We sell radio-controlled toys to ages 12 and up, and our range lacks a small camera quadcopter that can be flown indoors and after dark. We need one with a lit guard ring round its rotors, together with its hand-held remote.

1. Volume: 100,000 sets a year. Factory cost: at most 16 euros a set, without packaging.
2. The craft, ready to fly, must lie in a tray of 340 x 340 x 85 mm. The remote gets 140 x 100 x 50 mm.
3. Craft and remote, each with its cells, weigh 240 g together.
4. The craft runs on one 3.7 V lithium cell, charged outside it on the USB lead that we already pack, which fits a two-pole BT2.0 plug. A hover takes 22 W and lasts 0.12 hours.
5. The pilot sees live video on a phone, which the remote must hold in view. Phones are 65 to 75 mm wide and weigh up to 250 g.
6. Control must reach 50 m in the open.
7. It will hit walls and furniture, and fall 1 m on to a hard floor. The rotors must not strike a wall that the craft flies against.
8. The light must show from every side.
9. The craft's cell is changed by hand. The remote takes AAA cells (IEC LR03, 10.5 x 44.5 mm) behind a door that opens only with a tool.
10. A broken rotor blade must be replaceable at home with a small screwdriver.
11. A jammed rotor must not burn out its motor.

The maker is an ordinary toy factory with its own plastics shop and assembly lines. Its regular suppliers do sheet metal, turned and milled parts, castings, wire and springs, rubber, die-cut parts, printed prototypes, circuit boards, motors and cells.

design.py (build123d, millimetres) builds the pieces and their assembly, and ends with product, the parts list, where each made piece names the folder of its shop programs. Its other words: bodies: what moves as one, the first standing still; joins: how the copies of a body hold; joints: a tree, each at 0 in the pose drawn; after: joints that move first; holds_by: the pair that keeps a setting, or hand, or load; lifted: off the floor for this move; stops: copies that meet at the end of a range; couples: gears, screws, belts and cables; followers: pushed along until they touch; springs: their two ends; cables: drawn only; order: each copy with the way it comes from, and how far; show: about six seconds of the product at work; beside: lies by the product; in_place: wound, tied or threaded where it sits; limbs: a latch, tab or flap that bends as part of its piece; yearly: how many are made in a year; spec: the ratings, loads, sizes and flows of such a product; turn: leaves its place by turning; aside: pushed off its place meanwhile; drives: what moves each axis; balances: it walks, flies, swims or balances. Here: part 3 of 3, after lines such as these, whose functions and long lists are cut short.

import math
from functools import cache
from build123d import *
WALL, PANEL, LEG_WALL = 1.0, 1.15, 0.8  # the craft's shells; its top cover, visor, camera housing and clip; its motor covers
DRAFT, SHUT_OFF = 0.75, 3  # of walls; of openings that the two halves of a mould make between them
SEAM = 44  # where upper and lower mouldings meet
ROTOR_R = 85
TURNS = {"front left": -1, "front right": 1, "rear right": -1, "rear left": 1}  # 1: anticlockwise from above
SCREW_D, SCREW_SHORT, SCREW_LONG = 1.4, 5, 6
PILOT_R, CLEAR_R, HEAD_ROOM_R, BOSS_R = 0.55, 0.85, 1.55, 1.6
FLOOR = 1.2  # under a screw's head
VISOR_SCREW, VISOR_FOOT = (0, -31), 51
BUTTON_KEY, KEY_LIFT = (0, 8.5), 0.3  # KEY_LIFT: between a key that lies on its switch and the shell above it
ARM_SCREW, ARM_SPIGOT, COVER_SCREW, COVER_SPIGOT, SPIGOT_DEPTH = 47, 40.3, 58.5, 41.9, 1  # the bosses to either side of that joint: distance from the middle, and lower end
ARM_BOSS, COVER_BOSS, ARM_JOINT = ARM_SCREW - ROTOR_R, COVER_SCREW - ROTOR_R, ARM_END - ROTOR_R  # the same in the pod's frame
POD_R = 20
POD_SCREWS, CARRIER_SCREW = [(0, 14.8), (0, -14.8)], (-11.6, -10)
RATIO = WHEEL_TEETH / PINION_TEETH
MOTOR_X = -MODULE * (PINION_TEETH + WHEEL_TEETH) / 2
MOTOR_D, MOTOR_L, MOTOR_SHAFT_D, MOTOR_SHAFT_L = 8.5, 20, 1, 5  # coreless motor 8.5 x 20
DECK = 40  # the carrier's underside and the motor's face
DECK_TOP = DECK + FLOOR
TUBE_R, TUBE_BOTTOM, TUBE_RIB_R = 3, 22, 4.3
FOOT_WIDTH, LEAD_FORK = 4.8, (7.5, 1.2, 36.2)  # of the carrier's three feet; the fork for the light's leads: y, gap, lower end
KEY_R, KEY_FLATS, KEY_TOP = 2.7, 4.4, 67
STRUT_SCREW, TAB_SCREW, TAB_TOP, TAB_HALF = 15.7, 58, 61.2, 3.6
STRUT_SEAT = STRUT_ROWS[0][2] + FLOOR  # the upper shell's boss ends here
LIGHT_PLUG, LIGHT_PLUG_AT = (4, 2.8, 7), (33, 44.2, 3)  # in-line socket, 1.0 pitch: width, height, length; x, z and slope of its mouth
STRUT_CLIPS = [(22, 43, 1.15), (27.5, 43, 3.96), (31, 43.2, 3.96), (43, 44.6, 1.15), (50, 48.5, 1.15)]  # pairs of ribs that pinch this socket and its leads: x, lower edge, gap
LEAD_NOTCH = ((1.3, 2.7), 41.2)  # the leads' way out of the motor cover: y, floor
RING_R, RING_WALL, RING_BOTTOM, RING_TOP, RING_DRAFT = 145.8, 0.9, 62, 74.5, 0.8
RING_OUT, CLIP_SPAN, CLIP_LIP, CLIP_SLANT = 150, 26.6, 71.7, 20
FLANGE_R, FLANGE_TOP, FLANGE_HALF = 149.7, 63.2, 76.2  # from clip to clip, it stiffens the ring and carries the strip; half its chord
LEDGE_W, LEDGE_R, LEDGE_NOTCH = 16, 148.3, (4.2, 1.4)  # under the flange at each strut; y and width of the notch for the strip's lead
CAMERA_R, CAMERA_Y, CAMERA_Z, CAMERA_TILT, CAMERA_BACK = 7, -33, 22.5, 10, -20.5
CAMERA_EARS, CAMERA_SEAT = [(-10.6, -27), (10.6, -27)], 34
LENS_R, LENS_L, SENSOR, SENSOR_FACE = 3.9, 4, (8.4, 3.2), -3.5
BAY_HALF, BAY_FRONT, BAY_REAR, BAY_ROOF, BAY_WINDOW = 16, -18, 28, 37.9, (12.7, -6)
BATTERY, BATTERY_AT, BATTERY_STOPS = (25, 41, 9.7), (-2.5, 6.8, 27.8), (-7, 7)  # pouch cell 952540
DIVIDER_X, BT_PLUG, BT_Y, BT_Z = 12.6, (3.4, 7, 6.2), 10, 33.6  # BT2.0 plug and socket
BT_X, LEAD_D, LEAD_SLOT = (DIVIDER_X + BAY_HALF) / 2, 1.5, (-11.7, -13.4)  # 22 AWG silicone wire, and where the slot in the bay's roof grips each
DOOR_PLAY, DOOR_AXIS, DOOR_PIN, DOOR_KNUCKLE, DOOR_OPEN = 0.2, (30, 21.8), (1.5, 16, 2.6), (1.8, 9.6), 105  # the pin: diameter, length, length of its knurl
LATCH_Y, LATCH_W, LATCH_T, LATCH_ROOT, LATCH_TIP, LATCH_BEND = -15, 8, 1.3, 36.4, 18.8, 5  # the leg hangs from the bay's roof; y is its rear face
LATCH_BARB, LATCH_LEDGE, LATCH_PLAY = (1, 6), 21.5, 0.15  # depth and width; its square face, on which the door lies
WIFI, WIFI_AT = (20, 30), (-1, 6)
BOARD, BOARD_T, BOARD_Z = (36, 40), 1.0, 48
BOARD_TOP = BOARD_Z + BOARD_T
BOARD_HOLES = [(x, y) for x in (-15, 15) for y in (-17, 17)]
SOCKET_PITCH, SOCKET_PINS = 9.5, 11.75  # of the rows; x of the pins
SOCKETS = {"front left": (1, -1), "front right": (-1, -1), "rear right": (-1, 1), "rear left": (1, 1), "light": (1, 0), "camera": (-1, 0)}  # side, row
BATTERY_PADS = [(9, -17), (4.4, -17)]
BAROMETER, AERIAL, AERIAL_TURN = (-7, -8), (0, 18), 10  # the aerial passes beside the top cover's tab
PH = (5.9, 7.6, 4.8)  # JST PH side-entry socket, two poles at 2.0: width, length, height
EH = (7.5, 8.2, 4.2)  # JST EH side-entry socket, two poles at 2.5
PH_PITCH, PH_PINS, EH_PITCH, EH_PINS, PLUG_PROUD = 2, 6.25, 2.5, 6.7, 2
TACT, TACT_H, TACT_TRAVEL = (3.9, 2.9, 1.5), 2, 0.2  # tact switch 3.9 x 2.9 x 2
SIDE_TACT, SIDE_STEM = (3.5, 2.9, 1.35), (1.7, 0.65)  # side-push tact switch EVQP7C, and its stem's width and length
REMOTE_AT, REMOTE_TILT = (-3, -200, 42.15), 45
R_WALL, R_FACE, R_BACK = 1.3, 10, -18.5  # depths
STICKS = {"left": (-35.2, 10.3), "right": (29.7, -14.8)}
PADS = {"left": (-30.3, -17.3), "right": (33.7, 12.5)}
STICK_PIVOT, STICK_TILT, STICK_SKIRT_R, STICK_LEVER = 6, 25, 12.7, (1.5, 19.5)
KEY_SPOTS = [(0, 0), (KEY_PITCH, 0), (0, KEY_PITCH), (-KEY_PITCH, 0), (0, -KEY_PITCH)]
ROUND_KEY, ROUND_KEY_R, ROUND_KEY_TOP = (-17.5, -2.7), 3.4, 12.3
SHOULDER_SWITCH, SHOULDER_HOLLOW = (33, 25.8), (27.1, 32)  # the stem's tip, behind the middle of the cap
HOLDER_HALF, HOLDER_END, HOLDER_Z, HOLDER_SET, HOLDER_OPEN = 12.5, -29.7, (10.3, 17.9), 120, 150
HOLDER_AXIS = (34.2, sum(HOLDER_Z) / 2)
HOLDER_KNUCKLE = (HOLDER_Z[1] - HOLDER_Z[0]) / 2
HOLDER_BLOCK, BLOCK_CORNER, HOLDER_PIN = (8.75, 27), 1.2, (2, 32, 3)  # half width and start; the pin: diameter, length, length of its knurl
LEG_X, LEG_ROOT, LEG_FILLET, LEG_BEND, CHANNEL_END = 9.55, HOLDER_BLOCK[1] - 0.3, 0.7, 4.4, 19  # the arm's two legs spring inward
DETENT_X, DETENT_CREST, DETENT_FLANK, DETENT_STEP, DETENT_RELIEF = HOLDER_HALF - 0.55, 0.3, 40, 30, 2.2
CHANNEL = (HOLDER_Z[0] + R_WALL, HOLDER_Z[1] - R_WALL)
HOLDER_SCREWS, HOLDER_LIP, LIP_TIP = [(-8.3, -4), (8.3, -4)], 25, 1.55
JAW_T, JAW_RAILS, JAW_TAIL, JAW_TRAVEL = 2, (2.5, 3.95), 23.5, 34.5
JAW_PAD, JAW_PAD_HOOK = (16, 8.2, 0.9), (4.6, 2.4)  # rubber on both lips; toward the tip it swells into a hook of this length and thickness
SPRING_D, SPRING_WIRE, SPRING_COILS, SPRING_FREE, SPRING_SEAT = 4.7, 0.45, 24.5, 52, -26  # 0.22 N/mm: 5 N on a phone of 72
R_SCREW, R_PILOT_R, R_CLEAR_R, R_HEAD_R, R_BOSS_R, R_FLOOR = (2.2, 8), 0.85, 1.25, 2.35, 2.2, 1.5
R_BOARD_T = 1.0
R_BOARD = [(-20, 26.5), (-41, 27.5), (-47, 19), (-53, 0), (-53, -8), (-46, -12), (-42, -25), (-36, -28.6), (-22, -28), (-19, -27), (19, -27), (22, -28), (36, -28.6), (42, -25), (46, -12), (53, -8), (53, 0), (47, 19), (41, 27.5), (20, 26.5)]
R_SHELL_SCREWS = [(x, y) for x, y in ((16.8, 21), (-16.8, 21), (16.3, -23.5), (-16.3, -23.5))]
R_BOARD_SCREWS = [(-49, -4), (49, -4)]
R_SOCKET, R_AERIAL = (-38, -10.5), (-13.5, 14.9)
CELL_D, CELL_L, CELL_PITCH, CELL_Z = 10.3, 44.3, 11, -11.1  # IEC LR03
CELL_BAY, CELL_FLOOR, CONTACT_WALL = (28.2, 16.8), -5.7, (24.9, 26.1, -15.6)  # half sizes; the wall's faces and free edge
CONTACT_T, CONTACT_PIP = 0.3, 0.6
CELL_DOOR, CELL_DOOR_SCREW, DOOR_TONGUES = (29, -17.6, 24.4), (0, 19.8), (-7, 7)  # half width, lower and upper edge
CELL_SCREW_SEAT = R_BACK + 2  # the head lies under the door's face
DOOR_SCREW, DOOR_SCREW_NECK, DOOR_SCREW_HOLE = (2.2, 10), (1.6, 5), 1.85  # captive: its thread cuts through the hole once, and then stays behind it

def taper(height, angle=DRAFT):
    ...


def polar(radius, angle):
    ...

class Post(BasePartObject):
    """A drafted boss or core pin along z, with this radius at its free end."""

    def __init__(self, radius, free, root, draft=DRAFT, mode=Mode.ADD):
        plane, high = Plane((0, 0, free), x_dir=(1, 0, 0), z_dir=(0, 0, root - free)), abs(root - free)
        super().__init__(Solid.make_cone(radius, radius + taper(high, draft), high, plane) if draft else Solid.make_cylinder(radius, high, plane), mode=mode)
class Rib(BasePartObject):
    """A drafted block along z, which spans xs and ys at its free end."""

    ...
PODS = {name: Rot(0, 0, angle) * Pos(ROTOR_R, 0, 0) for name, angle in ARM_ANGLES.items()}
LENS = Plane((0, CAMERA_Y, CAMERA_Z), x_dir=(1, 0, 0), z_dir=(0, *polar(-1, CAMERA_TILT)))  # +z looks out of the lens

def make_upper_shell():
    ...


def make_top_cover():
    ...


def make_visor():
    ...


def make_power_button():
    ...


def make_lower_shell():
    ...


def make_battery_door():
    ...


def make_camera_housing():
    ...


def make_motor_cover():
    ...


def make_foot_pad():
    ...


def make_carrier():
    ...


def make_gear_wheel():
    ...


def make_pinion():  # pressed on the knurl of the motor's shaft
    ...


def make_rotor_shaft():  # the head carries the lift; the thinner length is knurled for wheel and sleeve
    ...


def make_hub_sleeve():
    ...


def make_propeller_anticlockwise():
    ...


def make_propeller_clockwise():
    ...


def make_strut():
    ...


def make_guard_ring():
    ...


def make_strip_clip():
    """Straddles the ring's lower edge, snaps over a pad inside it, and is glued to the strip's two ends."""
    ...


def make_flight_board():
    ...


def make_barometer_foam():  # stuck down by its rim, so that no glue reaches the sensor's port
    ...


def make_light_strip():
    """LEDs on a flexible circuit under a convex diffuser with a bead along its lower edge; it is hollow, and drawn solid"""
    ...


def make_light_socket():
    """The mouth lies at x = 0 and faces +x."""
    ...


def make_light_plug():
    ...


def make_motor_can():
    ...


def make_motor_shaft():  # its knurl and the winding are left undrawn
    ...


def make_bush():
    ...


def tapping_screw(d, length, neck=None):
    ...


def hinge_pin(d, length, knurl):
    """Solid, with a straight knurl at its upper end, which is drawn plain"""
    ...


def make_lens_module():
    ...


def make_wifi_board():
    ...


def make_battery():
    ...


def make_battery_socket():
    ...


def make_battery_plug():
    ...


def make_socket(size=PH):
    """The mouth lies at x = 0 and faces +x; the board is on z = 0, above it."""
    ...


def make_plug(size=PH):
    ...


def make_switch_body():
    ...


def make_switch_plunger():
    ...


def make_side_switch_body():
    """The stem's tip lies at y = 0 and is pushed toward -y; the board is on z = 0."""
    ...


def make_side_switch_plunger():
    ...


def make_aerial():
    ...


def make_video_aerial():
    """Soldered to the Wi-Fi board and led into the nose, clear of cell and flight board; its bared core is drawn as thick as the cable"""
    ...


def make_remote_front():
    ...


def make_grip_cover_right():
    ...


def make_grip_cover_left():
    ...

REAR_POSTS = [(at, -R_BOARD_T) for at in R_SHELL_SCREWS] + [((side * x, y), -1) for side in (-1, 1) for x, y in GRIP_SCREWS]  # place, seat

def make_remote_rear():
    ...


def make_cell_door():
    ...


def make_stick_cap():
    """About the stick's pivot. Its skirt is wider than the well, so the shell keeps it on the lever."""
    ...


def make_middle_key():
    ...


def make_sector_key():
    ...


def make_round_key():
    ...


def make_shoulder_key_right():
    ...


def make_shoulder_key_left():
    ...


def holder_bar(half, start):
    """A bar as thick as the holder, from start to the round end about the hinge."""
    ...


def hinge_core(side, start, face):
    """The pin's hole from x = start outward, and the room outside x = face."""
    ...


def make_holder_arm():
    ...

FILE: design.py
def make_holder_back():
    block, block_y = HOLDER_BLOCK
    y = HOLDER_AXIS[0]
    half = HOLDER_HALF - R_WALL - 0.2
    with BuildPart() as back:
        add(holder_bar(block, block_y))
        fillet(back.faces().sort_by(Axis.Y)[0].edges().group_by(Axis.Z)[1], BLOCK_CORNER)
        Rib((R_WALL - block, block - R_WALL), (block_y + R_WALL, y + 1.6), CHANNEL[1] - 0.4, HOLDER_Z[0], 1, mode=Mode.SUBTRACT)
        for side in (-1, 1):
            add(hinge_core(side, block - 2, DETENT_X), mode=Mode.SUBTRACT)
        Rib((-half, half), (HOLDER_END + JAW_T + 0.5, CHANNEL_END - 0.3), HOLDER_Z[0], CHANNEL[0], 0)
        Rib((0.1 - block, block - 0.1), (0, block_y + BLOCK_CORNER), HOLDER_Z[0], CHANNEL[0], 0)
        Rib((0.3 - block, block - 0.3), (HOLDER_LIP, block_y - 0.2), LIP_TIP, HOLDER_Z[0] + 0.3)
        with Locations(*HOLDER_SCREWS):
            Post(HEAD_ROOM_R + 0.95, CHANNEL[0] + FLOOR, HOLDER_Z[0] + 0.3)
            Post(HEAD_ROOM_R, CHANNEL[0], HOLDER_Z[0], mode=Mode.SUBTRACT)
            Post(CLEAR_R, CHANNEL[1], HOLDER_Z[0], 0, mode=Mode.SUBTRACT)
    return back.part


def make_holder_jaw():
    low, high = CHANNEL[0] + 0.15, CHANNEL[1] - 0.15
    head = HOLDER_END + 0.2
    with BuildPart() as jaw:
        Rib((R_WALL + 0.6 - HOLDER_HALF, HOLDER_HALF - R_WALL - 0.6), (head + 0.2, head + JAW_T - 0.2), LIP_TIP, high)
        for side in (-1, 1):
            Rib((side * (JAW_RAILS[0] + 0.05), side * (JAW_RAILS[1] - 0.05)), (head + 1, JAW_TAIL + 1), low, high)
        Rib((-JAW_RAILS[1] - 1.5, JAW_RAILS[1] + 1.5), (JAW_TAIL + 0.05, JAW_TAIL + 1.7), low, high)
    return jaw.part


def make_jaw_pad():
    (wide, long, thick), (hook, crest) = JAW_PAD, JAW_PAD_HOOK
    with BuildPart() as pad:
        with BuildSketch(Plane.YZ):
            Polygon((0, 0), (long, 0), (long, thick), (hook, thick), (0.5, crest), (0, crest), align=None)
        extrude(amount=wide / 2, both=True)
    return pad.part


def make_jaw_spring():
    with BuildPart() as spring:
        Post(SPRING_D / 2, 0, JAW_TAIL - SPRING_SEAT, 0)
        Hole(SPRING_D / 2 - SPRING_WIRE)
    return spring.part


# ---------------------------------------------------------------- the remote: board and bought parts
def make_radio_board():
    with BuildPart() as board:
        with BuildSketch():
            Polygon(*R_BOARD, align=None)
            with Locations(*R_SHELL_SCREWS, *R_BOARD_SCREWS):
                Circle(R_CLEAR_R, mode=Mode.SUBTRACT)
        extrude(amount=R_BOARD_T)
    return board.part


def make_stick_frame():
    """The fixed part of a two-axis stick module: its cage with the centring spring, and two potentiometers."""
    apex = STICK_PIVOT - STICK_LEVER[0] / math.sin(math.radians(STICK_TILT))
    with BuildPart() as frame:
        Rib((-6.5, 6.5), (-6.5, 6.5), 0, 9.5, 0)
        Rib((-6.5, -9.2), (-4.5, 4.5), 1.8, 9, 0)
        Rib((-4.5, 4.5), (6.5, 9.2), 1.8, 9, 0)
        with Locations((0, 0, STICK_PIVOT)):
            Sphere(3.05, mode=Mode.SUBTRACT)
        Post(taper(STICK_PIVOT - apex, STICK_TILT), STICK_PIVOT, 10, STICK_TILT, mode=Mode.SUBTRACT)
    return frame.part


def make_stick_lever():
    with BuildPart() as lever:
        Sphere(3)
        Post(STICK_LEVER[0], STICK_LEVER[1] - STICK_PIVOT, 0, 0)
        chamfer(lever.edges().group_by(Axis.Z)[-1], 0.2)
    return lever.part


def make_cell():
    with BuildPart() as cell:
        Post(CELL_D / 2, 0, CELL_L - 1.2, 0)
        chamfer(cell.edges().filter_by(GeomType.CIRCLE), 0.4)
        Post(1.85, CELL_L, CELL_L - 1.2, 0)
    return cell.part


def cell_contact(pips, springs):
    """A clip over the bay's +x wall, with pips and conical springs at these y."""
    x0, x1, edge = CONTACT_WALL
    ys, reach = [*pips, *springs], 2 * (x0 - CONTACT_T) - CONTACT_PIP - CELL_L - 0.1
    with BuildPart() as contact:
        with BuildSketch(Plane.XZ.offset(-min(ys) + 4)):
            Polygon((x0 - CONTACT_T - 0.04, -7), (x0 - CONTACT_T, edge - CONTACT_T), (x1 + CONTACT_T, edge - CONTACT_T), (x1 + CONTACT_T + 0.03, -9), (x1 + 0.03, -9), (x1 - 0.02, edge), (x0 + 0.02, edge), (x0 - 0.04, -7), align=None)
        extrude(amount=max(ys) - min(ys) + 8, dir=(0, 1, 0))
        for y in pips:
            with BuildSketch(Plane.YZ.offset(x0 - CONTACT_T / 2)):
                with Locations((y, CELL_Z)):
                    Circle(2.4)
            extrude(amount=-CONTACT_PIP - CONTACT_T / 2, taper=40)
        for y in springs:
            coil = Edge.make_helix(reach / 3, reach, 3.2, (x0 - CONTACT_T - 0.05, y, CELL_Z), (-1, 0, 0), -20)
            with BuildSketch(Plane(coil @ 0, z_dir=coil % 0)):
                Circle(0.25)
            sweep(path=coil, is_frenet=True)
    return contact.part


def make_plus_contact():
    return cell_contact([CELL_PITCH], [])


def make_minus_contact():
    return cell_contact([], [CELL_PITCH])


def make_bridge_contact_right():
    return cell_contact([-CELL_PITCH], [0])


def make_bridge_contact_left():
    return cell_contact([0], [-CELL_PITCH])


# ---------------------------------------------------------------- places
UNDER = Rot(180, 0, 0)  # a screw that is driven from below
REMOTE = Pos(*REMOTE_AT) * Rot(REMOTE_TILT, 0, 0)
MOTORS = [pod * Pos(MOTOR_X, 0, 0) for pod in PODS.values()]
ROTORS = {name: Pos(pod.position) * Rot(0, 0, 0 if pod.position.X > 0 else 180) for name, pod in PODS.items()}
MOUTHS = {name: Pos(side * (SOCKET_PINS + (EH_PINS if name in PODS else PH_PINS)), row * SOCKET_PITCH, BOARD_Z) * Rot(0, 0, 90 - 90 * side) for name, (side, row) in SOCKETS.items()}
EH_MOUTHS, PH_MOUTHS = [MOUTHS[name] for name in PODS], [MOUTHS["light"], MOUTHS["camera"], REMOTE * Pos(*R_SOCKET, -R_BOARD_T) * Rot(0, 0, 270)]
LIGHT_MOUTH = PODS["front left"] * Pos(LIGHT_PLUG_AT[0], 0, LIGHT_PLUG_AT[1]) * Rot(0, -LIGHT_PLUG_AT[2], 0)
SWITCHES = [Pos(0, 0, BOARD_TOP), REMOTE * Pos(*ROUND_KEY)] + [REMOTE * Pos(x + dx, y + dy) * Rot(0, 0, 90 if dx else 0) for x, y in PADS.values() for dx, dy in KEY_SPOTS]
SIDE_SWITCHES = [REMOTE * Pos(side * SHOULDER_SWITCH[0], SHOULDER_SWITCH[1]) for side in (-1, 1)]
JAW_PADS = [REMOTE * Pos(0, y, LIP_TIP) * Rot(0, 0, turn) * Rot(90 + DRAFT, 0, 0) * Pos(0, 0.2) for y, turn in ((HOLDER_LIP, 0), (HOLDER_END + JAW_T, 180))]
BT_AT = (BT_X, BT_Y, BT_Z)
CELLS = [REMOTE * Pos(0, row * CELL_PITCH, CELL_Z) * Rot(0, 90 if row else -90, 0) * Pos(0, 0, CONTACT_WALL[0] - CONTACT_T - CONTACT_PIP - CELL_L) for row in (-1, 0, 1)]
SCREWS = {  # each group: the screws' size, and their places
    "visor": ("Short screw", [Pos(*VISOR_SCREW, VISOR_FOOT - FLOOR) * UNDER]),
    "camera": ("Short screw", [Pos(*at, CAMERA_SEAT + FLOOR) for at in CAMERA_EARS]),
    "arms": ("Short screw", [pod * Pos(ARM_BOSS, 0, ARM_SPIGOT - FLOOR) * UNDER for pod in PODS.values()]),
    "covers": ("Short screw", [pod * Pos(COVER_BOSS, 0, COVER_SPIGOT - FLOOR) * UNDER for pod in PODS.values()]),
    "carriers": ("Short screw", [pod * Pos(*CARRIER_SCREW, DECK) * UNDER for pod in PODS.values()]),
    "struts": ("Short screw", [pod * Pos(STRUT_SCREW, 0, STRUT_SEAT - FLOOR) * UNDER for pod in PODS.values()]),
    "ring": ("Short screw", [pod * Pos(TAB_SCREW, 0, TAB_TOP - FLOOR) * UNDER for pod in PODS.values()]),
    "propellers": ("Short screw", [rotor * Pos(0, 0, KEY_TOP + FLOOR) for rotor in ROTORS.values()]),
    "holder": ("Short screw", [REMOTE * Pos(*at, CHANNEL[0]) * UNDER for at in HOLDER_SCREWS]),
    "flight board": ("Long screw", [Pos(*at, BOARD_Z) * UNDER for at in BOARD_HOLES]),
    "pods": ("Long screw", [pod * Pos(*at, DECK - FLOOR) * UNDER for pod in PODS.values() for at in POD_SCREWS]),
    "radio board": ("Remote screw", [REMOTE * Pos(*at, -R_BOARD_T) * UNDER for at in R_BOARD_SCREWS]),
    "rear shell": ("Remote screw", [REMOTE * Pos(*at, seat - R_FLOOR) * UNDER for at, seat in REAR_POSTS]),
}


def screw_places(size):
    return [place for kind, places in SCREWS.values() if kind == size for place in places]


if __name__ == "__main__":
    motor_cover, foot_pad, carrier, bush, strut = make_motor_cover(), make_foot_pad(), make_carrier(), make_bush(), make_strut()
    motor_can, motor_shaft, pinion, gear_wheel, rotor_shaft, hub_sleeve = make_motor_can(), make_motor_shaft(), make_pinion(), make_gear_wheel(), make_rotor_shaft(), make_hub_sleeve()
    anticlockwise, clockwise = make_propeller_anticlockwise(), make_propeller_clockwise()
    socket, plug, motor_socket, motor_plug = make_socket(), make_plug(), make_socket(EH), make_plug(EH)
    switch_body, switch_plunger, aerial, middle_key, sector_key = make_switch_body(), make_switch_plunger(), make_aerial(), make_middle_key(), make_sector_key()
    stick_frame, stick_lever, stick_cap, cell = make_stick_frame(), make_stick_lever(), make_stick_cap(), make_cell()
    side_switch_body, side_switch_plunger, jaw_pad = make_side_switch_body(), make_side_switch_plunger(), make_jaw_pad()
    short_screw, long_screw, remote_screw = tapping_screw(SCREW_D, SCREW_SHORT), tapping_screw(SCREW_D, SCREW_LONG), tapping_screw(*R_SCREW)
    assembly = Compound(children=[
        Location() * make_upper_shell(),  # Upper shell-1
        Location() * make_lower_shell(),  # Lower shell-1
        Location() * make_top_cover(),  # Top cover-1
        Location() * make_visor(),  # Visor-1
        Location() * make_power_button(),  # Power button-1
        Location() * make_battery_door(),  # Battery door-1
        Pos(-DOOR_PIN[1] / 2, *DOOR_AXIS) * Rot(0, 90, 0) * hinge_pin(*DOOR_PIN),  # Door pin-1
        Location() * make_camera_housing(),  # Camera housing-1
        LENS.location * make_lens_module(),  # Camera module-1
        Pos(*WIFI_AT, BAY_ROOF + WALL) * make_wifi_board(),  # Wi-Fi board-1
        Location() * make_video_aerial(),  # Video aerial-1
        Pos(*BATTERY_AT) * make_battery(),  # Battery-1
        Pos(*BT_AT) * make_battery_socket(),  # Battery socket-1
        Pos(*BT_AT) * make_battery_plug(),  # Battery plug-1
        Pos(0, 0, BOARD_Z) * make_flight_board(),  # Flight board-1
        Pos(*BAROMETER, BOARD_TOP) * make_barometer_foam(),  # Barometer foam-1
        *[place * aerial for place in (Pos(*AERIAL, BOARD_TOP) * Rot(0, 0, AERIAL_TURN), REMOTE * Pos(*R_AERIAL) * Rot(0, 0, 270))],  # Aerial
        *[place * socket for place in PH_MOUTHS],  # Socket
        *[place * plug for place in PH_MOUTHS],  # Plug
        *[place * motor_socket for place in EH_MOUTHS],  # Motor socket
        *[place * motor_plug for place in EH_MOUTHS],  # Motor plug
        LIGHT_MOUTH * make_light_socket(),  # Light socket-1
        LIGHT_MOUTH * make_light_plug(),  # Light plug-1
        *[place * switch_body for place in SWITCHES],  # Switch body
        *[place * switch_plunger for place in SWITCHES],  # Switch plunger
        *[place * side_switch_body for place in SIDE_SWITCHES],  # Side switch body
        *[place * side_switch_plunger for place in SIDE_SWITCHES],  # Side switch plunger
        *[pod * motor_cover for pod in PODS.values()],  # Motor cover
        *[place * foot_pad for place in MOTORS],  # Foot pad
        *[pod * carrier for pod in PODS.values()],  # Carrier

        *[pod * end * bush for pod in PODS.values() for end in (Pos(0, 0, DECK_TOP), Pos(0, 0, TUBE_BOTTOM) * UNDER)],  # Bush
        *[place * Pos(0, 0, DECK) * motor_can for place in MOTORS],  # Motor
        *[place * Pos(0, 0, DECK) * motor_shaft for place in MOTORS],  # Motor shaft
        *[place * pinion for place in MOTORS],  # Pinion
        *[pod * gear_wheel for pod in PODS.values()],  # Gear wheel
        *[pod * rotor_shaft for pod in PODS.values()],  # Rotor shaft
        *[rotor * hub_sleeve for rotor in ROTORS.values()],  # Hub sleeve
        *[rotor * clockwise for name, rotor in ROTORS.items() if TURNS[name] < 0],  # Clockwise propeller
        *[rotor * anticlockwise for name, rotor in ROTORS.items() if TURNS[name] > 0],  # Anticlockwise propeller
        *[pod * strut for pod in PODS.values()],  # Strut
        Location() * make_guard_ring(),  # Guard ring-1
        Location() * make_light_strip(),  # LED strip-1
        Location() * make_strip_clip(),  # Strip clip-1
        REMOTE * make_remote_front(),  # Remote front-1
        REMOTE * make_remote_rear(),  # Remote rear-1
        REMOTE * make_grip_cover_left(),  # Left grip cover-1
        REMOTE * make_grip_cover_right(),  # Right grip cover-1
        REMOTE * make_cell_door(),  # Cell door-1
        REMOTE * Pos(0, 0, -R_BOARD_T) * make_radio_board(),  # Radio board-1
        *[REMOTE * Pos(*at) * stick_frame for at in STICKS.values()],  # Stick module
        *[REMOTE * Pos(*at, STICK_PIVOT) * stick_lever for at in STICKS.values()],  # Stick lever
        *[REMOTE * Pos(*at, STICK_PIVOT) * stick_cap for at in STICKS.values()],  # Stick cap
        *[REMOTE * Pos(*at) * middle_key for at in PADS.values()],  # Middle key
        *[REMOTE * Pos(*at) * Rot(0, 0, angle) * sector_key for at in PADS.values() for angle in range(0, 360, 90)],  # Sector key
        REMOTE * Pos(*ROUND_KEY) * make_round_key(),  # Round key-1
        REMOTE * make_shoulder_key_left(),  # Left shoulder key-1
        REMOTE * make_shoulder_key_right(),  # Right shoulder key-1
        REMOTE * make_holder_arm(),  # Holder arm-1
        REMOTE * make_holder_back(),  # Holder back-1
        REMOTE * make_holder_jaw(),  # Holder jaw-1
        *[place * jaw_pad for place in JAW_PADS],  # Jaw pad
        REMOTE * Pos(0, SPRING_SEAT, HOLDER_AXIS[1]) * Rot(-90, 0, 0) * make_jaw_spring(),  # Jaw spring-1
        REMOTE * Pos(-HOLDER_PIN[1] / 2, *HOLDER_AXIS) * Rot(0, 90, 0) * hinge_pin(*HOLDER_PIN),  # Holder pin-1
        *[place * cell for place in CELLS],  # Cell
        REMOTE * make_plus_contact(),  # Plus contact-1
        REMOTE * Rot(0, 0, 180) * make_minus_contact(),  # Minus contact-1
        REMOTE * make_bridge_contact_right(),  # Right bridge contact-1
        REMOTE * Rot(0, 0, 180) * make_bridge_contact_left(),  # Left bridge contact-1
        *[place * short_screw for place in screw_places("Short screw")],  # Short screw
        *[place * long_screw for place in screw_places("Long screw")],  # Long screw
        *[place * remote_screw for place in screw_places("Remote screw")],  # Remote screw
        REMOTE * Pos(*CELL_DOOR_SCREW, CELL_SCREW_SEAT) * UNDER * tapping_screw(*DOOR_SCREW, DOOR_SCREW_NECK),  # Captive screw-1
    ])


# ---------------------------------------------------------------- the product
def spot(place, *point):
    return [round(v, 3) for v in (place * Pos(*point)).position]


def way(place, *direction):
    return [round(v, 4) for v in ((place * Pos(*direction)).position - place.position).normalized()]


def copies(name, *numbers):
    return [f"{name}-{n}" for n in numbers]


def screws(group):
    size, places = SCREWS[group]
    before = sum(len(SCREWS[g][1]) for g in list(SCREWS)[: list(SCREWS).index(group)] if SCREWS[g][0] == size)
    return copies(size, *range(before + 1, before + len(places) + 1))


def put(names, source, travel=30):
    return {"put": names if isinstance(names, list) else [names], "from": source, "travel": travel}


def moulded(folder, material="ABS", finish="white plastic"):
    return {"folder": folder, "material": material, "finish": finish}


def bought(name, material, finish, grams, **more):
    return {"bought": name, "material": material, "finish": finish, "grams": grams, **more}


def lead(d, colour, *stretches):
    """A wire through stretches of (frame, [(point, direction), ...]); none of its ways is shown."""
    return {"d": d, "finish": f"{colour} plastic", "through": [["frame", spot(place, *point), way(place, *direction)] for place, points in stretches for point, direction in points]}


HERE = Location()
UP, DOWN, RIGHT, LEFT, AFT, FORE = [0, 0, 1], [0, 0, -1], [1, 0, 0], [-1, 0, 0], [0, 1, 0], [0, -1, 0]
FACE, BACK, LOW_EDGE = (way(REMOTE, *d) for d in (UP, DOWN, FORE))
FOUR = (1, 2, 3, 4)
PROPELLERS = [f"{'Clockwise' if TURNS[name] < 0 else 'Anticlockwise'} propeller-{k // 2 + 1}" for k, name in enumerate(PODS)]
KEYS = {  # the key, its switch's plunger, where they touch, and the way of the push
    "power button": ("Power button-1", "Switch plunger-1", spot(SWITCHES[0], 0, 0, TACT_H), DOWN),
    "round key": ("Round key-1", "Switch plunger-2", spot(SWITCHES[1], 0, 0, TACT_H), BACK),
    **{f"{name} pad key {k}": (f"Sector key-{4 * n + k}" if k else f"Middle key-{n + 1}", f"Switch plunger-{5 * n + k + 3}", spot(SWITCHES[5 * n + k + 2], 0, 0, TACT_H), BACK) for n, name in enumerate(PADS) for k in range(5)},
    "left shoulder key": ("Left shoulder key-1", "Side switch plunger-1", spot(SIDE_SWITCHES[0], 0, 0, SIDE_TACT[2] / 2), LOW_EDGE),
    "right shoulder key": ("Right shoulder key-1", "Side switch plunger-2", spot(SIDE_SWITCHES[1], 0, 0, SIDE_TACT[2] / 2), LOW_EDGE),
}
CONTACTS = ["Plus contact-1", "Minus contact-1", "Right bridge contact-1", "Left bridge contact-1"]
PLUG_X, PLUG_Z, MOTOR_END = SOCKET_PINS + PH_PINS + PLUG_PROUD, BOARD_Z - PH[2] / 2, DECK - MOTOR_L + 0.4
MOTOR = "coreless motor 8.5 x 20, shaft 1, 3.7 V, 53000 rpm, 2.3 A, with knurled shaft and leads"


def motor_lead(name, s):
    """In every plug, plus (s = 1) lies toward the mouth's +y."""
    side, row = SOCKETS[name]
    outer = -s * side * row  # 1 for the lead that lies farther from the board's edge
    colour = {(1, 1): "red", (1, -1): "blue", (-1, 1): "white", (-1, -1): "black"}[TURNS[name], s]  # the motor turns against its rotor
    return lead(0.9, colour,
                (PODS[name], [((MOTOR_X, 1.7 * s, MOTOR_END), DOWN), ((MOTOR_X - 2.7, 1.4 * s, MOTOR_END - 3), LEFT), ((MOTOR_X - 5.4, 1.1 * s, MOTOR_END), UP), ((MOTOR_X - 6.3, 1.4 * s, DECK - 3), UP),
                              ((COVER_BOSS, 2.8 * s, SEAM + 0.4), LEFT), ((ARM_BOSS, 2.8 * s, SEAM + 0.4), LEFT), ((ARM_BOSS - 11, 1.3 * s, SEAM + 0.8), LEFT)]),
                (HERE, [((side * (PLUG_X + 4.5 + 0.8 * outer), row * (SOCKET_PITCH + 7), PLUG_Z), (0, -row, 0))]), (MOUTHS[name], [((PLUG_PROUD, s * EH_PITCH / 2, -EH[2] / 2), LEFT)]))


def light_leads(s):
    """The lead from the board to the socket in the front left strut, and the strip's own."""
    pair = lambda *points: (PODS["front left"], [((x, y + 0.3 * s, z), direction) for (x, y, z), direction in points])
    clips = [(x, 0, z + 1.3) for x, z, gap in STRUT_CLIPS if gap < LIGHT_PLUG[1]]
    colour, notch = "red" if s > 0 else "black", (LEDGE_R + 0.6 - ROTOR_R, LEDGE_NOTCH[0])
    return [lead(0.6, colour, (MOUTHS["light"], [((PLUG_PROUD, s * PH_PITCH / 2, -PH[2] / 2), RIGHT)]), (HERE, [((PLUG_X + 8 + 0.4 * s, -SOCKET_PITCH, PLUG_Z + 1), FORE)]),
                 pair(((ARM_BOSS - 10, 2.6, SEAM + 2.2), RIGHT), ((ARM_BOSS, 2.7, SEAM + 1.8), RIGHT), ((COVER_BOSS, 2.7, SEAM + 1.8), RIGHT), ((MOTOR_X - 4.3, 5, SEAM - 1.5), (1, 0.7, -0.8)),
                      ((MOTOR_X + 2, LEAD_FORK[0], DECK - 2), (1, 0, -0.3)), ((0, LEAD_FORK[0], LEAD_FORK[2] + 1.2), RIGHT), ((9, 5.8, DECK - 1.5), (1, -0.35, 0.3)), ((STRUT_SCREW, 3.5, DECK + 1), (1, -0.35, 0.3)),
                      ((POD_R - 0.4, sum(LEAD_NOTCH[0]) / 2 - 0.1, LEAD_NOTCH[1] + 1), (1, -0.2, 0.7)), (clips[0], RIGHT)), (LIGHT_MOUTH, [((-LIGHT_PLUG[2], 0.5 * s, 0), RIGHT)])),
            lead(0.6, colour, (LIGHT_MOUTH, [((PLUG_PROUD, 0.5 * s, 0), RIGHT)]),
                 pair((clips[1], (1, 0, 0.3)), (clips[2], (1, 0, 1)), ((TAB_SCREW - 3, 1.8, 56), (1, 0.5, 1)), ((TAB_SCREW + 2, 3.9, 58.4), (1, 0.2, 0.1)), ((*notch, RING_BOTTOM - 1.7), UP), ((*notch, FLANGE_TOP), UP)))]


def battery_leads(s):
    """The cell's own lead, and the socket's, whose slack lets it through the roof's window while the body is open, and out of the bay for a change of cell."""
    z, colour, pad, slot = (BT_Z - 1.3, "red", BATTERY_PADS[0], LEAD_SLOT[1]) if s > 0 else (BT_Z + 1.3, "black", BATTERY_PADS[1], LEAD_SLOT[0])
    dip = [((BT_X, -7.2, 28.4 - 0.85 * s), FORE), ((BT_X, slot, BT_Z), UP), ((BT_X, slot, BAY_ROOF + WALL), UP)]
    return [lead(LEAD_D, colour, (HERE, [((BATTERY_AT[0] + BATTERY[0] / 2, BT_Y + 15.5, z), RIGHT), ((BT_X, BT_Y + 11, z), FORE), ((BT_X, BT_Y + BT_PLUG[1], z), FORE)])),
            lead(LEAD_D, colour, (HERE, [((BT_X, BT_Y - BT_PLUG[1], z), FORE), *dip, (((BT_X + pad[0]) / 2, (slot + pad[1]) / 2, 42.8), (pad[0] - BT_X, pad[1] - slot, 3)), ((*pad, BOARD_Z), UP)]))]


def wifi_lead(s):
    """Its loop beside the battery bay lets the lower shell lie next to the upper one, plugged in."""
    z = BAY_ROOF + WALL + 2.5
    loop = [((-19, 3 - 0.4 * s, z - 1), (-1, 1, -0.4)), ((-21.5 - 0.4 * s, 15, 36), AFT), ((-24, 19 - 0.4 * s, 37.5), (-1, 0, 0.6)), ((-27 + 0.4 * s, 12, 40), FORE), ((-27 + 0.4 * s, -8, 37), FORE),
            ((-24.5, -12 + 0.4 * s, 35.5), RIGHT), ((-22.5 - 0.4 * s, -6, 37), (0, 1, 0.5)), ((-24.5, -s * PH_PITCH / 2, 42.5), UP)]
    return lead(0.6, "red" if s > 0 else "black", (HERE, [((WIFI_AT[0] - WIFI[0] / 2, -s * PH_PITCH / 2, z), LEFT), *loop]), (MOUTHS["camera"], [((PLUG_PROUD, s * PH_PITCH / 2, -PH[2] / 2), LEFT)]))


def ribbon_edge(x):
    z = BAY_ROOF + WALL + 2.4
    return lead(0.3, "orange", (HERE, [((WIFI_AT[0] + x, WIFI_AT[1] - WIFI[1] / 2, z), FORE), ((x, CAMERA_BACK, z), FORE)]), (LENS.location, [((x, SENSOR[0] / 2, -LENS_L - 1), FORE)]))


def cell_lead(s):
    """Both are long enough for the rear shell to lie next to the front one, plugged in."""
    x, y, z = R_SOCKET[0] + s * PH_PITCH / 2, R_SOCKET[1] - PLUG_PROUD, -R_BOARD_T - PH[2] / 2
    across = [((26, 10.5, -2.8), (-1, -0.3, 0)), ((-22, -15, -2.4), (-1, -0.3, 0)), ((x + 4.5, y - 4.5, z), LEFT)]
    loop = [((-30.5, -9.5, -3), (-1, 0.7, 0)), ((-33, -1, -7.5), (0, 1, -0.3)), ((-38, 12, -8.5), LEFT), ((-44, -2, -8.8), FORE), ((-44, -14, -6), (0, -1, 0.3)), ((-41.5, -17.5, -4), (1, 0, 0.3))]
    return lead(0.7, "red" if s > 0 else "black", (REMOTE, [((s * (CONTACT_WALL[1] + 0.4), s * CELL_PITCH, -9), (0.3 * s, 0, 1)), ((s * 27.6, s * CELL_PITCH, -5.4), UP), *(across if s > 0 else loop), ((x, y, z), AFT)]))


def pod_steps(k, name):
    """Each piece is screwed fast before the next one comes."""
    light = [{"put": ["Plug-1"], "path": [[6, 0, 0], [0, 0, -12]]}, put("Light socket-1", DOWN, 8)] if name == "front left" else []
    return [{"group": f"motor {k}", "steps": [{"put": [f"Motor-{k}", f"Motor shaft-{k}"]}, put(f"Pinion-{k}", UP, 8)]},
            {"group": f"drive {k}", "steps": [{"put": [f"Carrier-{k}"]}, put(f"Bush-{2 * k - 1}", UP, 8), put(f"Bush-{2 * k}", DOWN, 8), put(f"Rotor shaft-{k}", DOWN, 45), put(f"Gear wheel-{k}", UP, 25), put(f"@motor {k}", DOWN)]},
            put(f"@drive {k}", DOWN), put(screws("carriers")[k - 1], DOWN, 25), {"put": [f"Motor plug-{k}"], "path": [[6 * SOCKETS[name][0], 0, 0], [0, 0, -12]]},
            put(f"Strut-{k}", DOWN), put(screws("struts")[k - 1], DOWN, 12), *light,
            {"group": f"leg {k}", "steps": [{"put": [f"Motor cover-{k}"]}, put(f"Foot pad-{k}", DOWN, 8)]}, put(f"@leg {k}", DOWN), put([*screws("pods")[2 * k - 2 : 2 * k], screws("covers")[k - 1]], DOWN, 18)]


product = {
    "name": "Toy camera quadcopter with LED guard ring and remote",
    "yearly": 100000,
    "pieces": {
        "Upper shell": moulded("upper_shell"),
        "Lower shell": moulded("lower_shell"),
        "Top cover": moulded("top_cover"),
        "Visor": moulded("visor", "PC", "black plastic"),
        "Power button": moulded("power_button"),
        "Battery door": moulded("battery_door"),
        "Camera housing": moulded("camera_housing"),
        "Motor cover": moulded("motor_cover", "PP"),
        "Foot pad": moulded("foot_pad", "TPE", "black rubber"),
        "Carrier": moulded("carrier", "acetal (POM)"),
        "Pinion": moulded("pinion", "PA6"),
        "Gear wheel": moulded("gear_wheel", "acetal (POM)"),
        "Rotor shaft": {"folder": "rotor_shaft", "material": "stainless steel 304", "finish": "stainless steel"},
        "Hub sleeve": moulded("hub_sleeve", "acetal (POM)"),
        "Clockwise propeller": moulded("propeller_clockwise", "PP", "#262626 plastic"),
        "Anticlockwise propeller": moulded("propeller_anticlockwise", "PP", "#262626 plastic"),
        "Strut": moulded("strut", "PA6"),
        "Guard ring": moulded("guard_ring", "PP"),
        "Strip clip": moulded("strip_clip"),
        "Flight board": {"folder": "flight_board", "material": "FR4", "finish": "#1f7a3d plastic"},
        "Barometer foam": {"folder": "barometer_foam", "material": "foam", "finish": "black foam"},
        "Remote front": moulded("remote_front"),
        "Remote rear": moulded("remote_rear"),
        "Left grip cover": moulded("grip_cover_left", finish="black plastic"),
        "Right grip cover": moulded("grip_cover_right", finish="black plastic"),
        "Cell door": moulded("cell_door"),
        "Stick cap": moulded("stick_cap", finish="#2b2b2b plastic"),
        "Middle key": moulded("middle_key", finish="#2b2b2b plastic"),
        "Sector key": moulded("sector_key", finish="#2b2b2b plastic"),
        "Round key": moulded("round_key", finish="#2b2b2b plastic"),
        "Left shoulder key": moulded("shoulder_key_left", finish="#2b2b2b plastic"),
        "Right shoulder key": moulded("shoulder_key_right", finish="#2b2b2b plastic"),
        "Holder arm": moulded("holder_arm", "acetal (POM)", "black plastic"),
        "Holder back": moulded("holder_back", finish="black plastic"),
        "Holder jaw": moulded("holder_jaw", finish="black plastic"),
        "Jaw pad": moulded("jaw_pad", "rubber", "black rubber"),
        "Jaw spring": {"folder": "jaw_spring", "material": "spring steel", "finish": "spring steel"},
        "Radio board": {"folder": "radio_board", "material": "FR4", "finish": "#1f7a3d plastic"},
        "Motor": bought(MOTOR, "steel", "zinc steel", 5.47),
        "Motor shaft": bought(MOTOR, "steel", "stainless steel", 0.18),
        "Bush": bought("flanged sintered bronze bush 2 x 4 x 3", "bronze", "bronze", 0.2),
        "LED strip": bought("blue LED strip under a hollow soft PVC diffuser, 3.7 V 0.9 W, 930 long, with a sealed lead fitted 120 from one end", "PVC", "#8ed8f8 plastic", 8, flexible=True),
        "Camera module": bought("CMOS camera module 0.3 MP 30 Hz with lens and flat cable", "PC", "black plastic", 0.6),
        "Wi-Fi board": bought("Wi-Fi video board 2.4 GHz, 3.7 V 0.9 W, with aerial pads and foam tape", "FR4", "#1f7a3d plastic", 2.5),
        "Video aerial": bought("aerial 2.4 GHz of coaxial cable 1.13, 62 long, its core bared for 31", "copper", "grey plastic", 0.15),
        "Battery": bought("lithium polymer battery 952540, 3.7 V 850 mAh 25C, with protection board and thermistor", "aluminium", "aluminium", 19.5),
        "Battery socket": bought("BT2.0 battery socket, 9 A", "PA6", "white plastic", 0.25),
        "Battery plug": bought("BT2.0 battery plug, 9 A", "PA6", "white plastic", 0.25),
        "Socket": bought("JST PH socket S2B-PH-K, 2 poles, 2 A", "PA6", "#f2ecd8 plastic", 0.15),
        "Plug": bought("JST PH plug PHR-2, 2 poles, 2 A", "PA6", "#f2ecd8 plastic", 0.08),
        "Motor socket": bought("JST EH socket S2B-EH, 2 poles, 3 A", "PA6", "#f2ecd8 plastic", 0.18),
        "Motor plug": bought("JST EH plug EHR-2, 2 poles, 3 A", "PA6", "#f2ecd8 plastic", 0.1),
        "Light socket": bought("in-line socket, 1.0 pitch, 2 poles, 1 A", "PA6", "white plastic", 0.06),
        "Light plug": bought("in-line plug, 1.0 pitch, 2 poles, 1 A", "PA6", "white plastic", 0.03),
        "Switch body": bought("tact switch 3.9 x 2.9 x 2, 12 V 50 mA, with return spring", "PA6", "stainless steel", 0.03),
        "Switch plunger": bought("tact switch 3.9 x 2.9 x 2, 12 V 50 mA, with return spring", "PA6", "black plastic", 0.01),
        "Side switch body": bought("side-push tact switch EVQP7C, 12 V 50 mA, with return spring", "PA6", "stainless steel", 0.03),
        "Side switch plunger": bought("side-push tact switch EVQP7C, 12 V 50 mA, with return spring", "PA6", "black plastic", 0.01),
        "Aerial": bought("insulated wire aerial 2.4 GHz, 30 long", "copper", "grey plastic", 0.05),
        "Stick module": bought("two-axis joystick module 13 x 13 with 10k potentiometers and centring spring", "steel", "zinc steel", 2.6),
        "Stick lever": bought("two-axis joystick module 13 x 13 with 10k potentiometers and centring spring", "acetal", "black plastic", 0.3),
        "Plus contact": bought("clip-on AAA battery contact, plus", "steel", "nickel", 0.3, flexible=True),
        "Minus contact": bought("clip-on AAA battery contact with coil spring, minus", "steel", "nickel", 0.4, flexible=True),
        "Right bridge contact": bought("clip-on AAA double battery contact with coil spring, right", "steel", "nickel", 0.8, flexible=True),
        "Left bridge contact": bought("clip-on AAA double battery contact with coil spring, left", "steel", "nickel", 0.8, flexible=True),
        "Cell": {"bought": "CELL AAA", "grams": 11.5},
        "Door pin": bought("solid hinge pin {} x {}, knurled for {} at one end".format(*DOOR_PIN), "steel", "nickel", 0.22),
        "Holder pin": bought("solid hinge pin {} x {}, knurled for {} at one end".format(*HOLDER_PIN), "steel", "nickel", 0.79),
        "Short screw": {"bought": f"TAPPING {SCREW_D}x{SCREW_SHORT}"},
        "Long screw": {"bought": f"TAPPING {SCREW_D}x{SCREW_LONG}"},
        "Remote screw": {"bought": "TAPPING {}x{}".format(*R_SCREW)},
        "Captive screw": bought("captive pan head tapping screw {} x {}, with a neck {} x {}".format(*DOOR_SCREW, *DOOR_SCREW_NECK), "steel", "zinc steel", 0.3,
                                threads=[{"male": True, "d": DOOR_SCREW[0], "pitch": -0.8, "from": [0, 0, -DOOR_SCREW_NECK[1]], "to": [0, 0, -DOOR_SCREW[1]]}]),
    },
    "bodies": {
        "frame": ["Upper shell-1"],
        **{f"{name} rotor": [f"Rotor shaft-{k}", f"Gear wheel-{k}", f"Hub sleeve-{k}", PROPELLERS[k - 1], screws("propellers")[k - 1]] for k, name in enumerate(PODS, 1)},
        **{f"{name} motor": [f"Motor shaft-{k}", f"Pinion-{k}"] for k, name in enumerate(PODS, 1)},
        **{name: [key] for name, (key, *_) in KEYS.items()},
        **{f"{name} switch": [plunger] for name, (_, plunger, *_) in KEYS.items()},
        "battery door": ["Battery door-1"],
        **{f"{name} stick": [f"Stick lever-{k}", f"Stick cap-{k}"] for k, name in enumerate(STICKS, 1)},
        "phone holder": ["Holder arm-1", "Holder back-1", "Jaw pad-1", *screws("holder")],
        "phone jaw": ["Holder jaw-1", "Jaw pad-2"],
    },
    "joins": [
        *[[f"{a}-{k}", f"{b}-{k}", how] for k in FOUR for a, b, how in (("Motor", "Carrier", "press"), ("Pinion", "Motor shaft", "press"), ("Gear wheel", "Rotor shaft", "press"), ("Hub sleeve", "Rotor shaft", "press"), ("Foot pad", "Motor cover", "snap"))],
        *[[f"Bush-{n}", f"Carrier-{(n + 1) // 2}", "press"] for n in range(1, 9)],
        *[[part, "Flight board-1", "solder"] for part in ["Aerial-1", "Switch body-1", *copies("Socket", 1, 2), *copies("Motor socket", *FOUR)]],
        *[[part, "Radio board-1", "solder"] for part in ["Aerial-2", "Socket-3", *copies("Switch body", *range(2, len(SWITCHES) + 1)), *copies("Side switch body", 1, 2), *copies("Stick module", 1, 2)]],
        *[[f"Plug-{n}", f"Socket-{n}", "press"] for n in (1, 2, 3)],  # plugs hold by their contacts' spring and a ramp
        *[[f"Motor plug-{n}", f"Motor socket-{n}", "press"] for n in FOUR],
        ["Light plug-1", "Light socket-1", "press"],
        ["Light socket-1", "Strut-1", "press"],
        ["Video aerial-1", "Wi-Fi board-1", "solder"],
        ["Battery plug-1", "Battery socket-1", "press"],  # both hang on their leads, and hold together by their contacts' spring
        ["Barometer foam-1", "Flight board-1", "glue"],
        ["Wi-Fi board-1", "Lower shell-1", "glue"],  # by its foam tape
        ["Camera module-1", "Camera housing-1", "glue"],
        ["Strip clip-1", "LED strip-1", "glue"],
        ["Strip clip-1", "Guard ring-1", "snap"],
        ["Jaw pad-1", "Holder back-1", "glue"],
        ["Jaw pad-2", "Holder jaw-1", "glue"],
        ["Door pin-1", "Lower shell-1", "press"],
        ["Holder pin-1", "Remote front-1", "press"],
        *[[f"Stick cap-{k}", f"Stick lever-{k}", "press"] for k in (1, 2)],
        *[[contact, "Remote rear-1", "clamp"] for contact in CONTACTS],
    ],
    "joints": [
        *[{"name": f"{name} rotor", "type": "hinge", "on": "frame", "moves": f"{name} rotor", "at": spot(pod, 0, 0, DECK), "axis": UP} for name, pod in PODS.items()],
        *[{"name": f"{name} motor", "type": "hinge", "on": "frame", "moves": f"{name} motor", "at": spot(pod, MOTOR_X, 0, DECK), "axis": UP} for name, pod in PODS.items()],
        *[{"name": moves, "type": "slide", "on": "frame", "moves": moves, "at": at, "axis": push, "range": [-KEY_LIFT if moves == name else 0, TACT_TRAVEL], **({"holds_by": "hand"} if moves == name else {})}
          for name, (_, _, at, push) in KEYS.items() for moves in (name, f"{name} switch")],  # the switch's spring brings each key back
        {"name": "battery door", "type": "hinge", "on": "frame", "moves": "battery door", "at": [0, *DOOR_AXIS], "axis": RIGHT, "range": [0, DOOR_OPEN], "after": {"door latch": LATCH_BEND}, "holds_by": ["Battery door-1", "door latch"], "lifted": True},
        *[{"name": f"{name} stick", "type": "ball", "on": "frame", "moves": f"{name} stick", "at": spot(REMOTE, *at, STICK_PIVOT), "axis": FACE, "holds_by": "hand",
           "range": [-STICK_TILT, STICK_TILT]} for name, at in STICKS.items()],  # two crossed axes with no twist, which the module's spring centres
        {"name": "phone holder", "type": "hinge", "on": "frame", "moves": "phone holder", "at": spot(REMOTE, 0, *HOLDER_AXIS), "axis": LEFT, "range": [0, HOLDER_OPEN], "holds_by": ["right holder leg", "Remote front-1"]},
        {"name": "phone jaw", "type": "slide", "on": "phone holder", "moves": "phone jaw", "at": spot(REMOTE, 0, HOLDER_END, HOLDER_AXIS[1]), "axis": LOW_EDGE, "range": [0, JAW_TRAVEL], "lifted": True},
    ],
    "stops": [
        {"joint": "phone holder", "at": HOLDER_OPEN, "between": ["right holder leg", "Remote front-1"]},
        {"joint": "phone jaw", "at": JAW_TRAVEL, "between": ["Holder jaw-1", "Holder arm-1"]},
        {"joint": "battery door", "at": 0, "between": ["Battery door-1", "Lower shell-1"]},
    ],
    "couples": [{"follows": f"{name} motor", "drive": f"{name} rotor", "ratio": -RATIO, "between": [f"Pinion-{k}", f"Gear wheel-{k}"]} for k, name in enumerate(PODS, 1)],
    "followers": [*[{"joint": f"{name} switch", "between": [plunger, key], "toward": -1} for name, (key, plunger, *_) in KEYS.items()],
                  *[{"joint": f"{name} holder leg", "between": [f"{name} holder leg", "Remote front-1"], "toward": -1} for name in ("left", "right")]],
    "limbs": [{"name": "door latch", "of": "Lower shell-1", "box": [[-LATCH_W / 2 - 0.5, LATCH_Y - LATCH_T - 0.5, LATCH_TIP - 0.5], [LATCH_W / 2 + 0.5, LATCH_Y + LATCH_BARB[0] + 0.2, LATCH_ROOT - 0.1]],
               "at": [0, LATCH_Y - LATCH_T / 2, LATCH_ROOT - 0.1], "axis": LEFT, "range": [0, LATCH_BEND]},
              *[{"name": f"{name} holder leg", "of": "Holder arm-1", "box": [[min(xs), LEG_ROOT + LEG_FILLET, HOLDER_Z[0] - 1], [max(xs), HOLDER_AXIS[0] + HOLDER_KNUCKLE + 1, HOLDER_Z[1] + 1]],
                 "at": spot(REMOTE, side * (LEG_X + HOLDER_HALF) / 2, LEG_ROOT + LEG_FILLET, HOLDER_AXIS[1]), "axis": way(REMOTE, 0, 0, side), "range": [0, LEG_BEND]}
                for name, side in (("left", -1), ("right", 1)) for xs in [(side * (LEG_X - 0.2), side * (HOLDER_HALF + 1))]]],
    "springs": [{"copy": "Jaw spring-1", "from": ["phone holder", spot(REMOTE, 0, SPRING_SEAT, HOLDER_AXIS[1])], "to": ["phone jaw", spot(REMOTE, 0, JAW_TAIL, HOLDER_AXIS[1])]}],
    # Motors: each 1.8 A in a hover and 2.9 A at most, from VBAT, switched low-side by its own MOSFET (Q1 to Q4, 5 A) with a flyback diode; two 26 AWG leads through its arm to the EH sockets J1 to J4 (3 A).
    #   A shunt of 10 milliohms under each MOSFET goes to an analogue input; the controller cuts all four when one has drawn over 4 A times its duty for 0.2 s, as a jammed rotor does. It also holds the total from the cell to 9 A, which the battery plug is rated at. No brakes or encoders.
    # LED strip: 0.25 A from VBAT through Q5 and J5; a lead follows the front left arm to a socket in the strut, into which the strip's own lead is plugged.
    # Wi-Fi board: 0.25 A from VBAT through Q6 and J6; the camera hangs on its flat cable, and its aerial lies in the nose.
    # Power button: SW1 wakes the controller. The remote's stop key makes the controller shut Q1 to Q4, whose gates are also pulled down without it.
    # The pouch cell is charged outside the craft, on the USB lead that comes with it.
    # Rails of the remote: VBAT, 4.2 V from three AAA cells through J1, the resettable fuse F1 and the reverse diode D1, 0.15 A with the buzzer; +3V0, 30 mA, for controller and radio;
    #   STICKS, 1.2 mA from a port pin, for the potentiometers. The round key puts the controller to sleep, with that pin low: the cells then give some 10 microamps.
    "cables": [
        *[motor_lead(name, s) for name in PODS for s in (1, -1)],
        *[wire for s in (1, -1) for wire in (*light_leads(s), wifi_lead(s), *battery_leads(s), cell_lead(s))],
        *[ribbon_edge(x) for x in (-2, 2)],  # the camera's flat cable, given by its two outer conductors
    ],
    "order": [
        {"put": ["Upper shell-1"]},
        put("Visor-1", UP, 15),
        put(screws("visor"), DOWN, 12),
        {"group": "lid", "steps": [{"put": ["Top cover-1"]}, put("Power button-1", DOWN, 15)]},
        put("@lid", UP, 20),
        {"group": "flight board", "steps": [{"put": ["Flight board-1"]}, put(["Switch body-1", "Switch plunger-1"], UP, 5), put([*copies("Socket", 1, 2), *copies("Motor socket", *FOUR)], DOWN, 6), put(["Aerial-1", "Barometer foam-1"], UP, 6),
                                            put("Battery socket-1", DOWN, 6)]},  # its leads are soldered to the loose board
        put("@flight board", DOWN, 20),
        put(screws("flight board"), DOWN, 12),
        *[step for k, name in enumerate(PODS, 1) for step in pod_steps(k, name)],
        {"group": "camera", "steps": [{"put": ["Camera housing-1"]}, {"put": ["Camera module-1"], "path": [[-2.4 * v for v in way(LENS.location, *UP)], [0, 0, 20]]}]},
        {"group": "video", "steps": [{"put": ["Wi-Fi board-1"]}, put("Video aerial-1", UP, 5)]},
        {"group": "belly", "steps": [{"put": ["Lower shell-1"]}, put("@camera", UP, 32), put(screws("camera"), UP, 16), put("@video", UP, 12)]},
        {"put": ["Plug-2"], "path": [[-6, 0, 0], [0, 0, -12]]},  # on the Wi-Fi board's lead, with the lower shell lying beside
        {**put("@belly", DOWN, 15), "aside": {"Battery socket-1": [BAY_WINDOW[0] - BT_X, BAY_WINDOW[1] - BT_Y + BT_PLUG[1] / 2, 0]}},  # the socket hangs through the roof's window
        put(screws("arms"), DOWN, 15),
        {"put": ["Battery plug-1"], "path": [[0, 6, 0], [0, 0, -20]]},
        put("Battery-1", DOWN, 20),  # it goes in together with its plug
        put("Battery door-1", DOWN, 20),
        put("Door pin-1", RIGHT, 35),
        {"group": "ring", "steps": [{"put": ["Guard ring-1"]}, {"put": ["LED strip-1"], "in_place": "wound"}, put("Strip clip-1", DOWN, 8)]},
        put("@ring", DOWN, 80),
        put(screws("ring"), DOWN, 20),
        {"put": ["Light plug-1"], "path": [[4 * v for v in way(LIGHT_MOUTH, *RIGHT)], [0, 0, -8]]},
        put(copies("Hub sleeve", *FOUR), UP, 15),
        put(PROPELLERS, UP, 20),
        put(screws("propellers"), UP, 15),
        {"group": "holder", "steps": [{"put": ["Holder arm-1"]}, put("Holder jaw-1", BACK, 10), put("Jaw spring-1", BACK, 10), put("Holder back-1", BACK, 12), put(screws("holder"), BACK, 10),
                                      put("Jaw pad-1", LOW_EDGE, 8), put("Jaw pad-2", way(REMOTE, *AFT), 8)]},
        {"group": "radio board", "steps": [{"put": ["Radio board-1"]}, *[put([f"Switch body-{k}", f"Switch plunger-{k}"], FACE, 5) for k in range(2, len(SWITCHES) + 1)], *[put([f"Side switch body-{k}", f"Side switch plunger-{k}"], FACE, 5) for k in (1, 2)], *[put([f"Stick module-{k}", f"Stick lever-{k}"], FACE, 8) for k in (1, 2)],
                                           put("Aerial-2", FACE, 8), put("Socket-3", BACK, 6), put(copies("Stick cap", 1, 2), FACE, 20)]},
        {"group": "cell bay", "steps": [{"put": ["Remote rear-1"]}, put(CONTACTS, BACK, 15)]},
        {"group": "remote", "steps": [{"put": ["Remote front-1"]}, put("@holder", FACE, 20), put("Holder pin-1", RIGHT, 80), put([*copies("Middle key", 1, 2), *copies("Sector key", *range(1, 9)), "Round key-1", "Left shoulder key-1", "Right shoulder key-1"], BACK, 20),
                                      put("@radio board", BACK), put(screws("radio board"), BACK, 12), {"put": ["Plug-3"], "path": [[6 * v for v in LOW_EDGE], [10 * v for v in BACK]]}, put("@cell bay", BACK, 15),
                                      put(["Left grip cover-1", "Right grip cover-1"], FACE), put(screws("rear shell"), BACK), put(copies("Cell", 1, 2, 3), BACK, 15),
                                      {"put": ["Cell door-1"], "turn": {"at": spot(REMOTE, 0, CELL_DOOR[1], R_BACK + R_WALL), "axis": LEFT, "angle": 15}, "path": [[3 * v for v in way(REMOTE, 0, *polar(1, -15))], [15 * v for v in BACK]]}, put("Captive screw-1", BACK, 12)]},
        put("@remote", FORE, 50),
    ],
    # 2.3 A and 2.9 A through the gears; the speed is that with the propeller on and a full cell, when one rotor lifts about 69 g (57 g on a cell at 3.7 V); all four together are held to 9 A, and lift less. A hover takes about 5 mN m at 5,500 rpm.
    "drives": [{"joint": f"{name} rotor", "by": [f"Motor-{k}", f"Motor shaft-{k}"], "rated": 0.0067, "peak": 0.0085, "speed": 42600, "brake": False} for k, name in enumerate(PODS, 1)],
    "balances": True,
    "beside": ["Remote rear-1"],
    "show": [
        {"move": {"power button": TACT_TRAVEL, "phone holder": HOLDER_SET}, "seconds": 0.8},
        {"move": {"power button": 0}, "light": True, "seconds": 0.4},
        {"move": {**{f"{name} rotor": 720 * turn for name, turn in TURNS.items()}, "left stick.tilt": 20}, "seconds": 1.6, "steady": True},
        {"move": {**{f"{name} rotor": (1800 if "rear" in name else 1440) * turn for name, turn in TURNS.items()}, "left stick.tilt": 0, "right stick.tilt": 20}, "seconds": 1.6, "steady": True},
        {"move": {**{f"{name} rotor": 2520 * turn for name, turn in TURNS.items()}, "right stick.tilt": 0, "phone holder": 0}, "seconds": 1.6, "steady": True},
    ],
    "spec": {"grams": 240, "size": [2 * RING_OUT, None, None], "volts": 3.7, "watts": 22, "run_hours": 0.12},
}
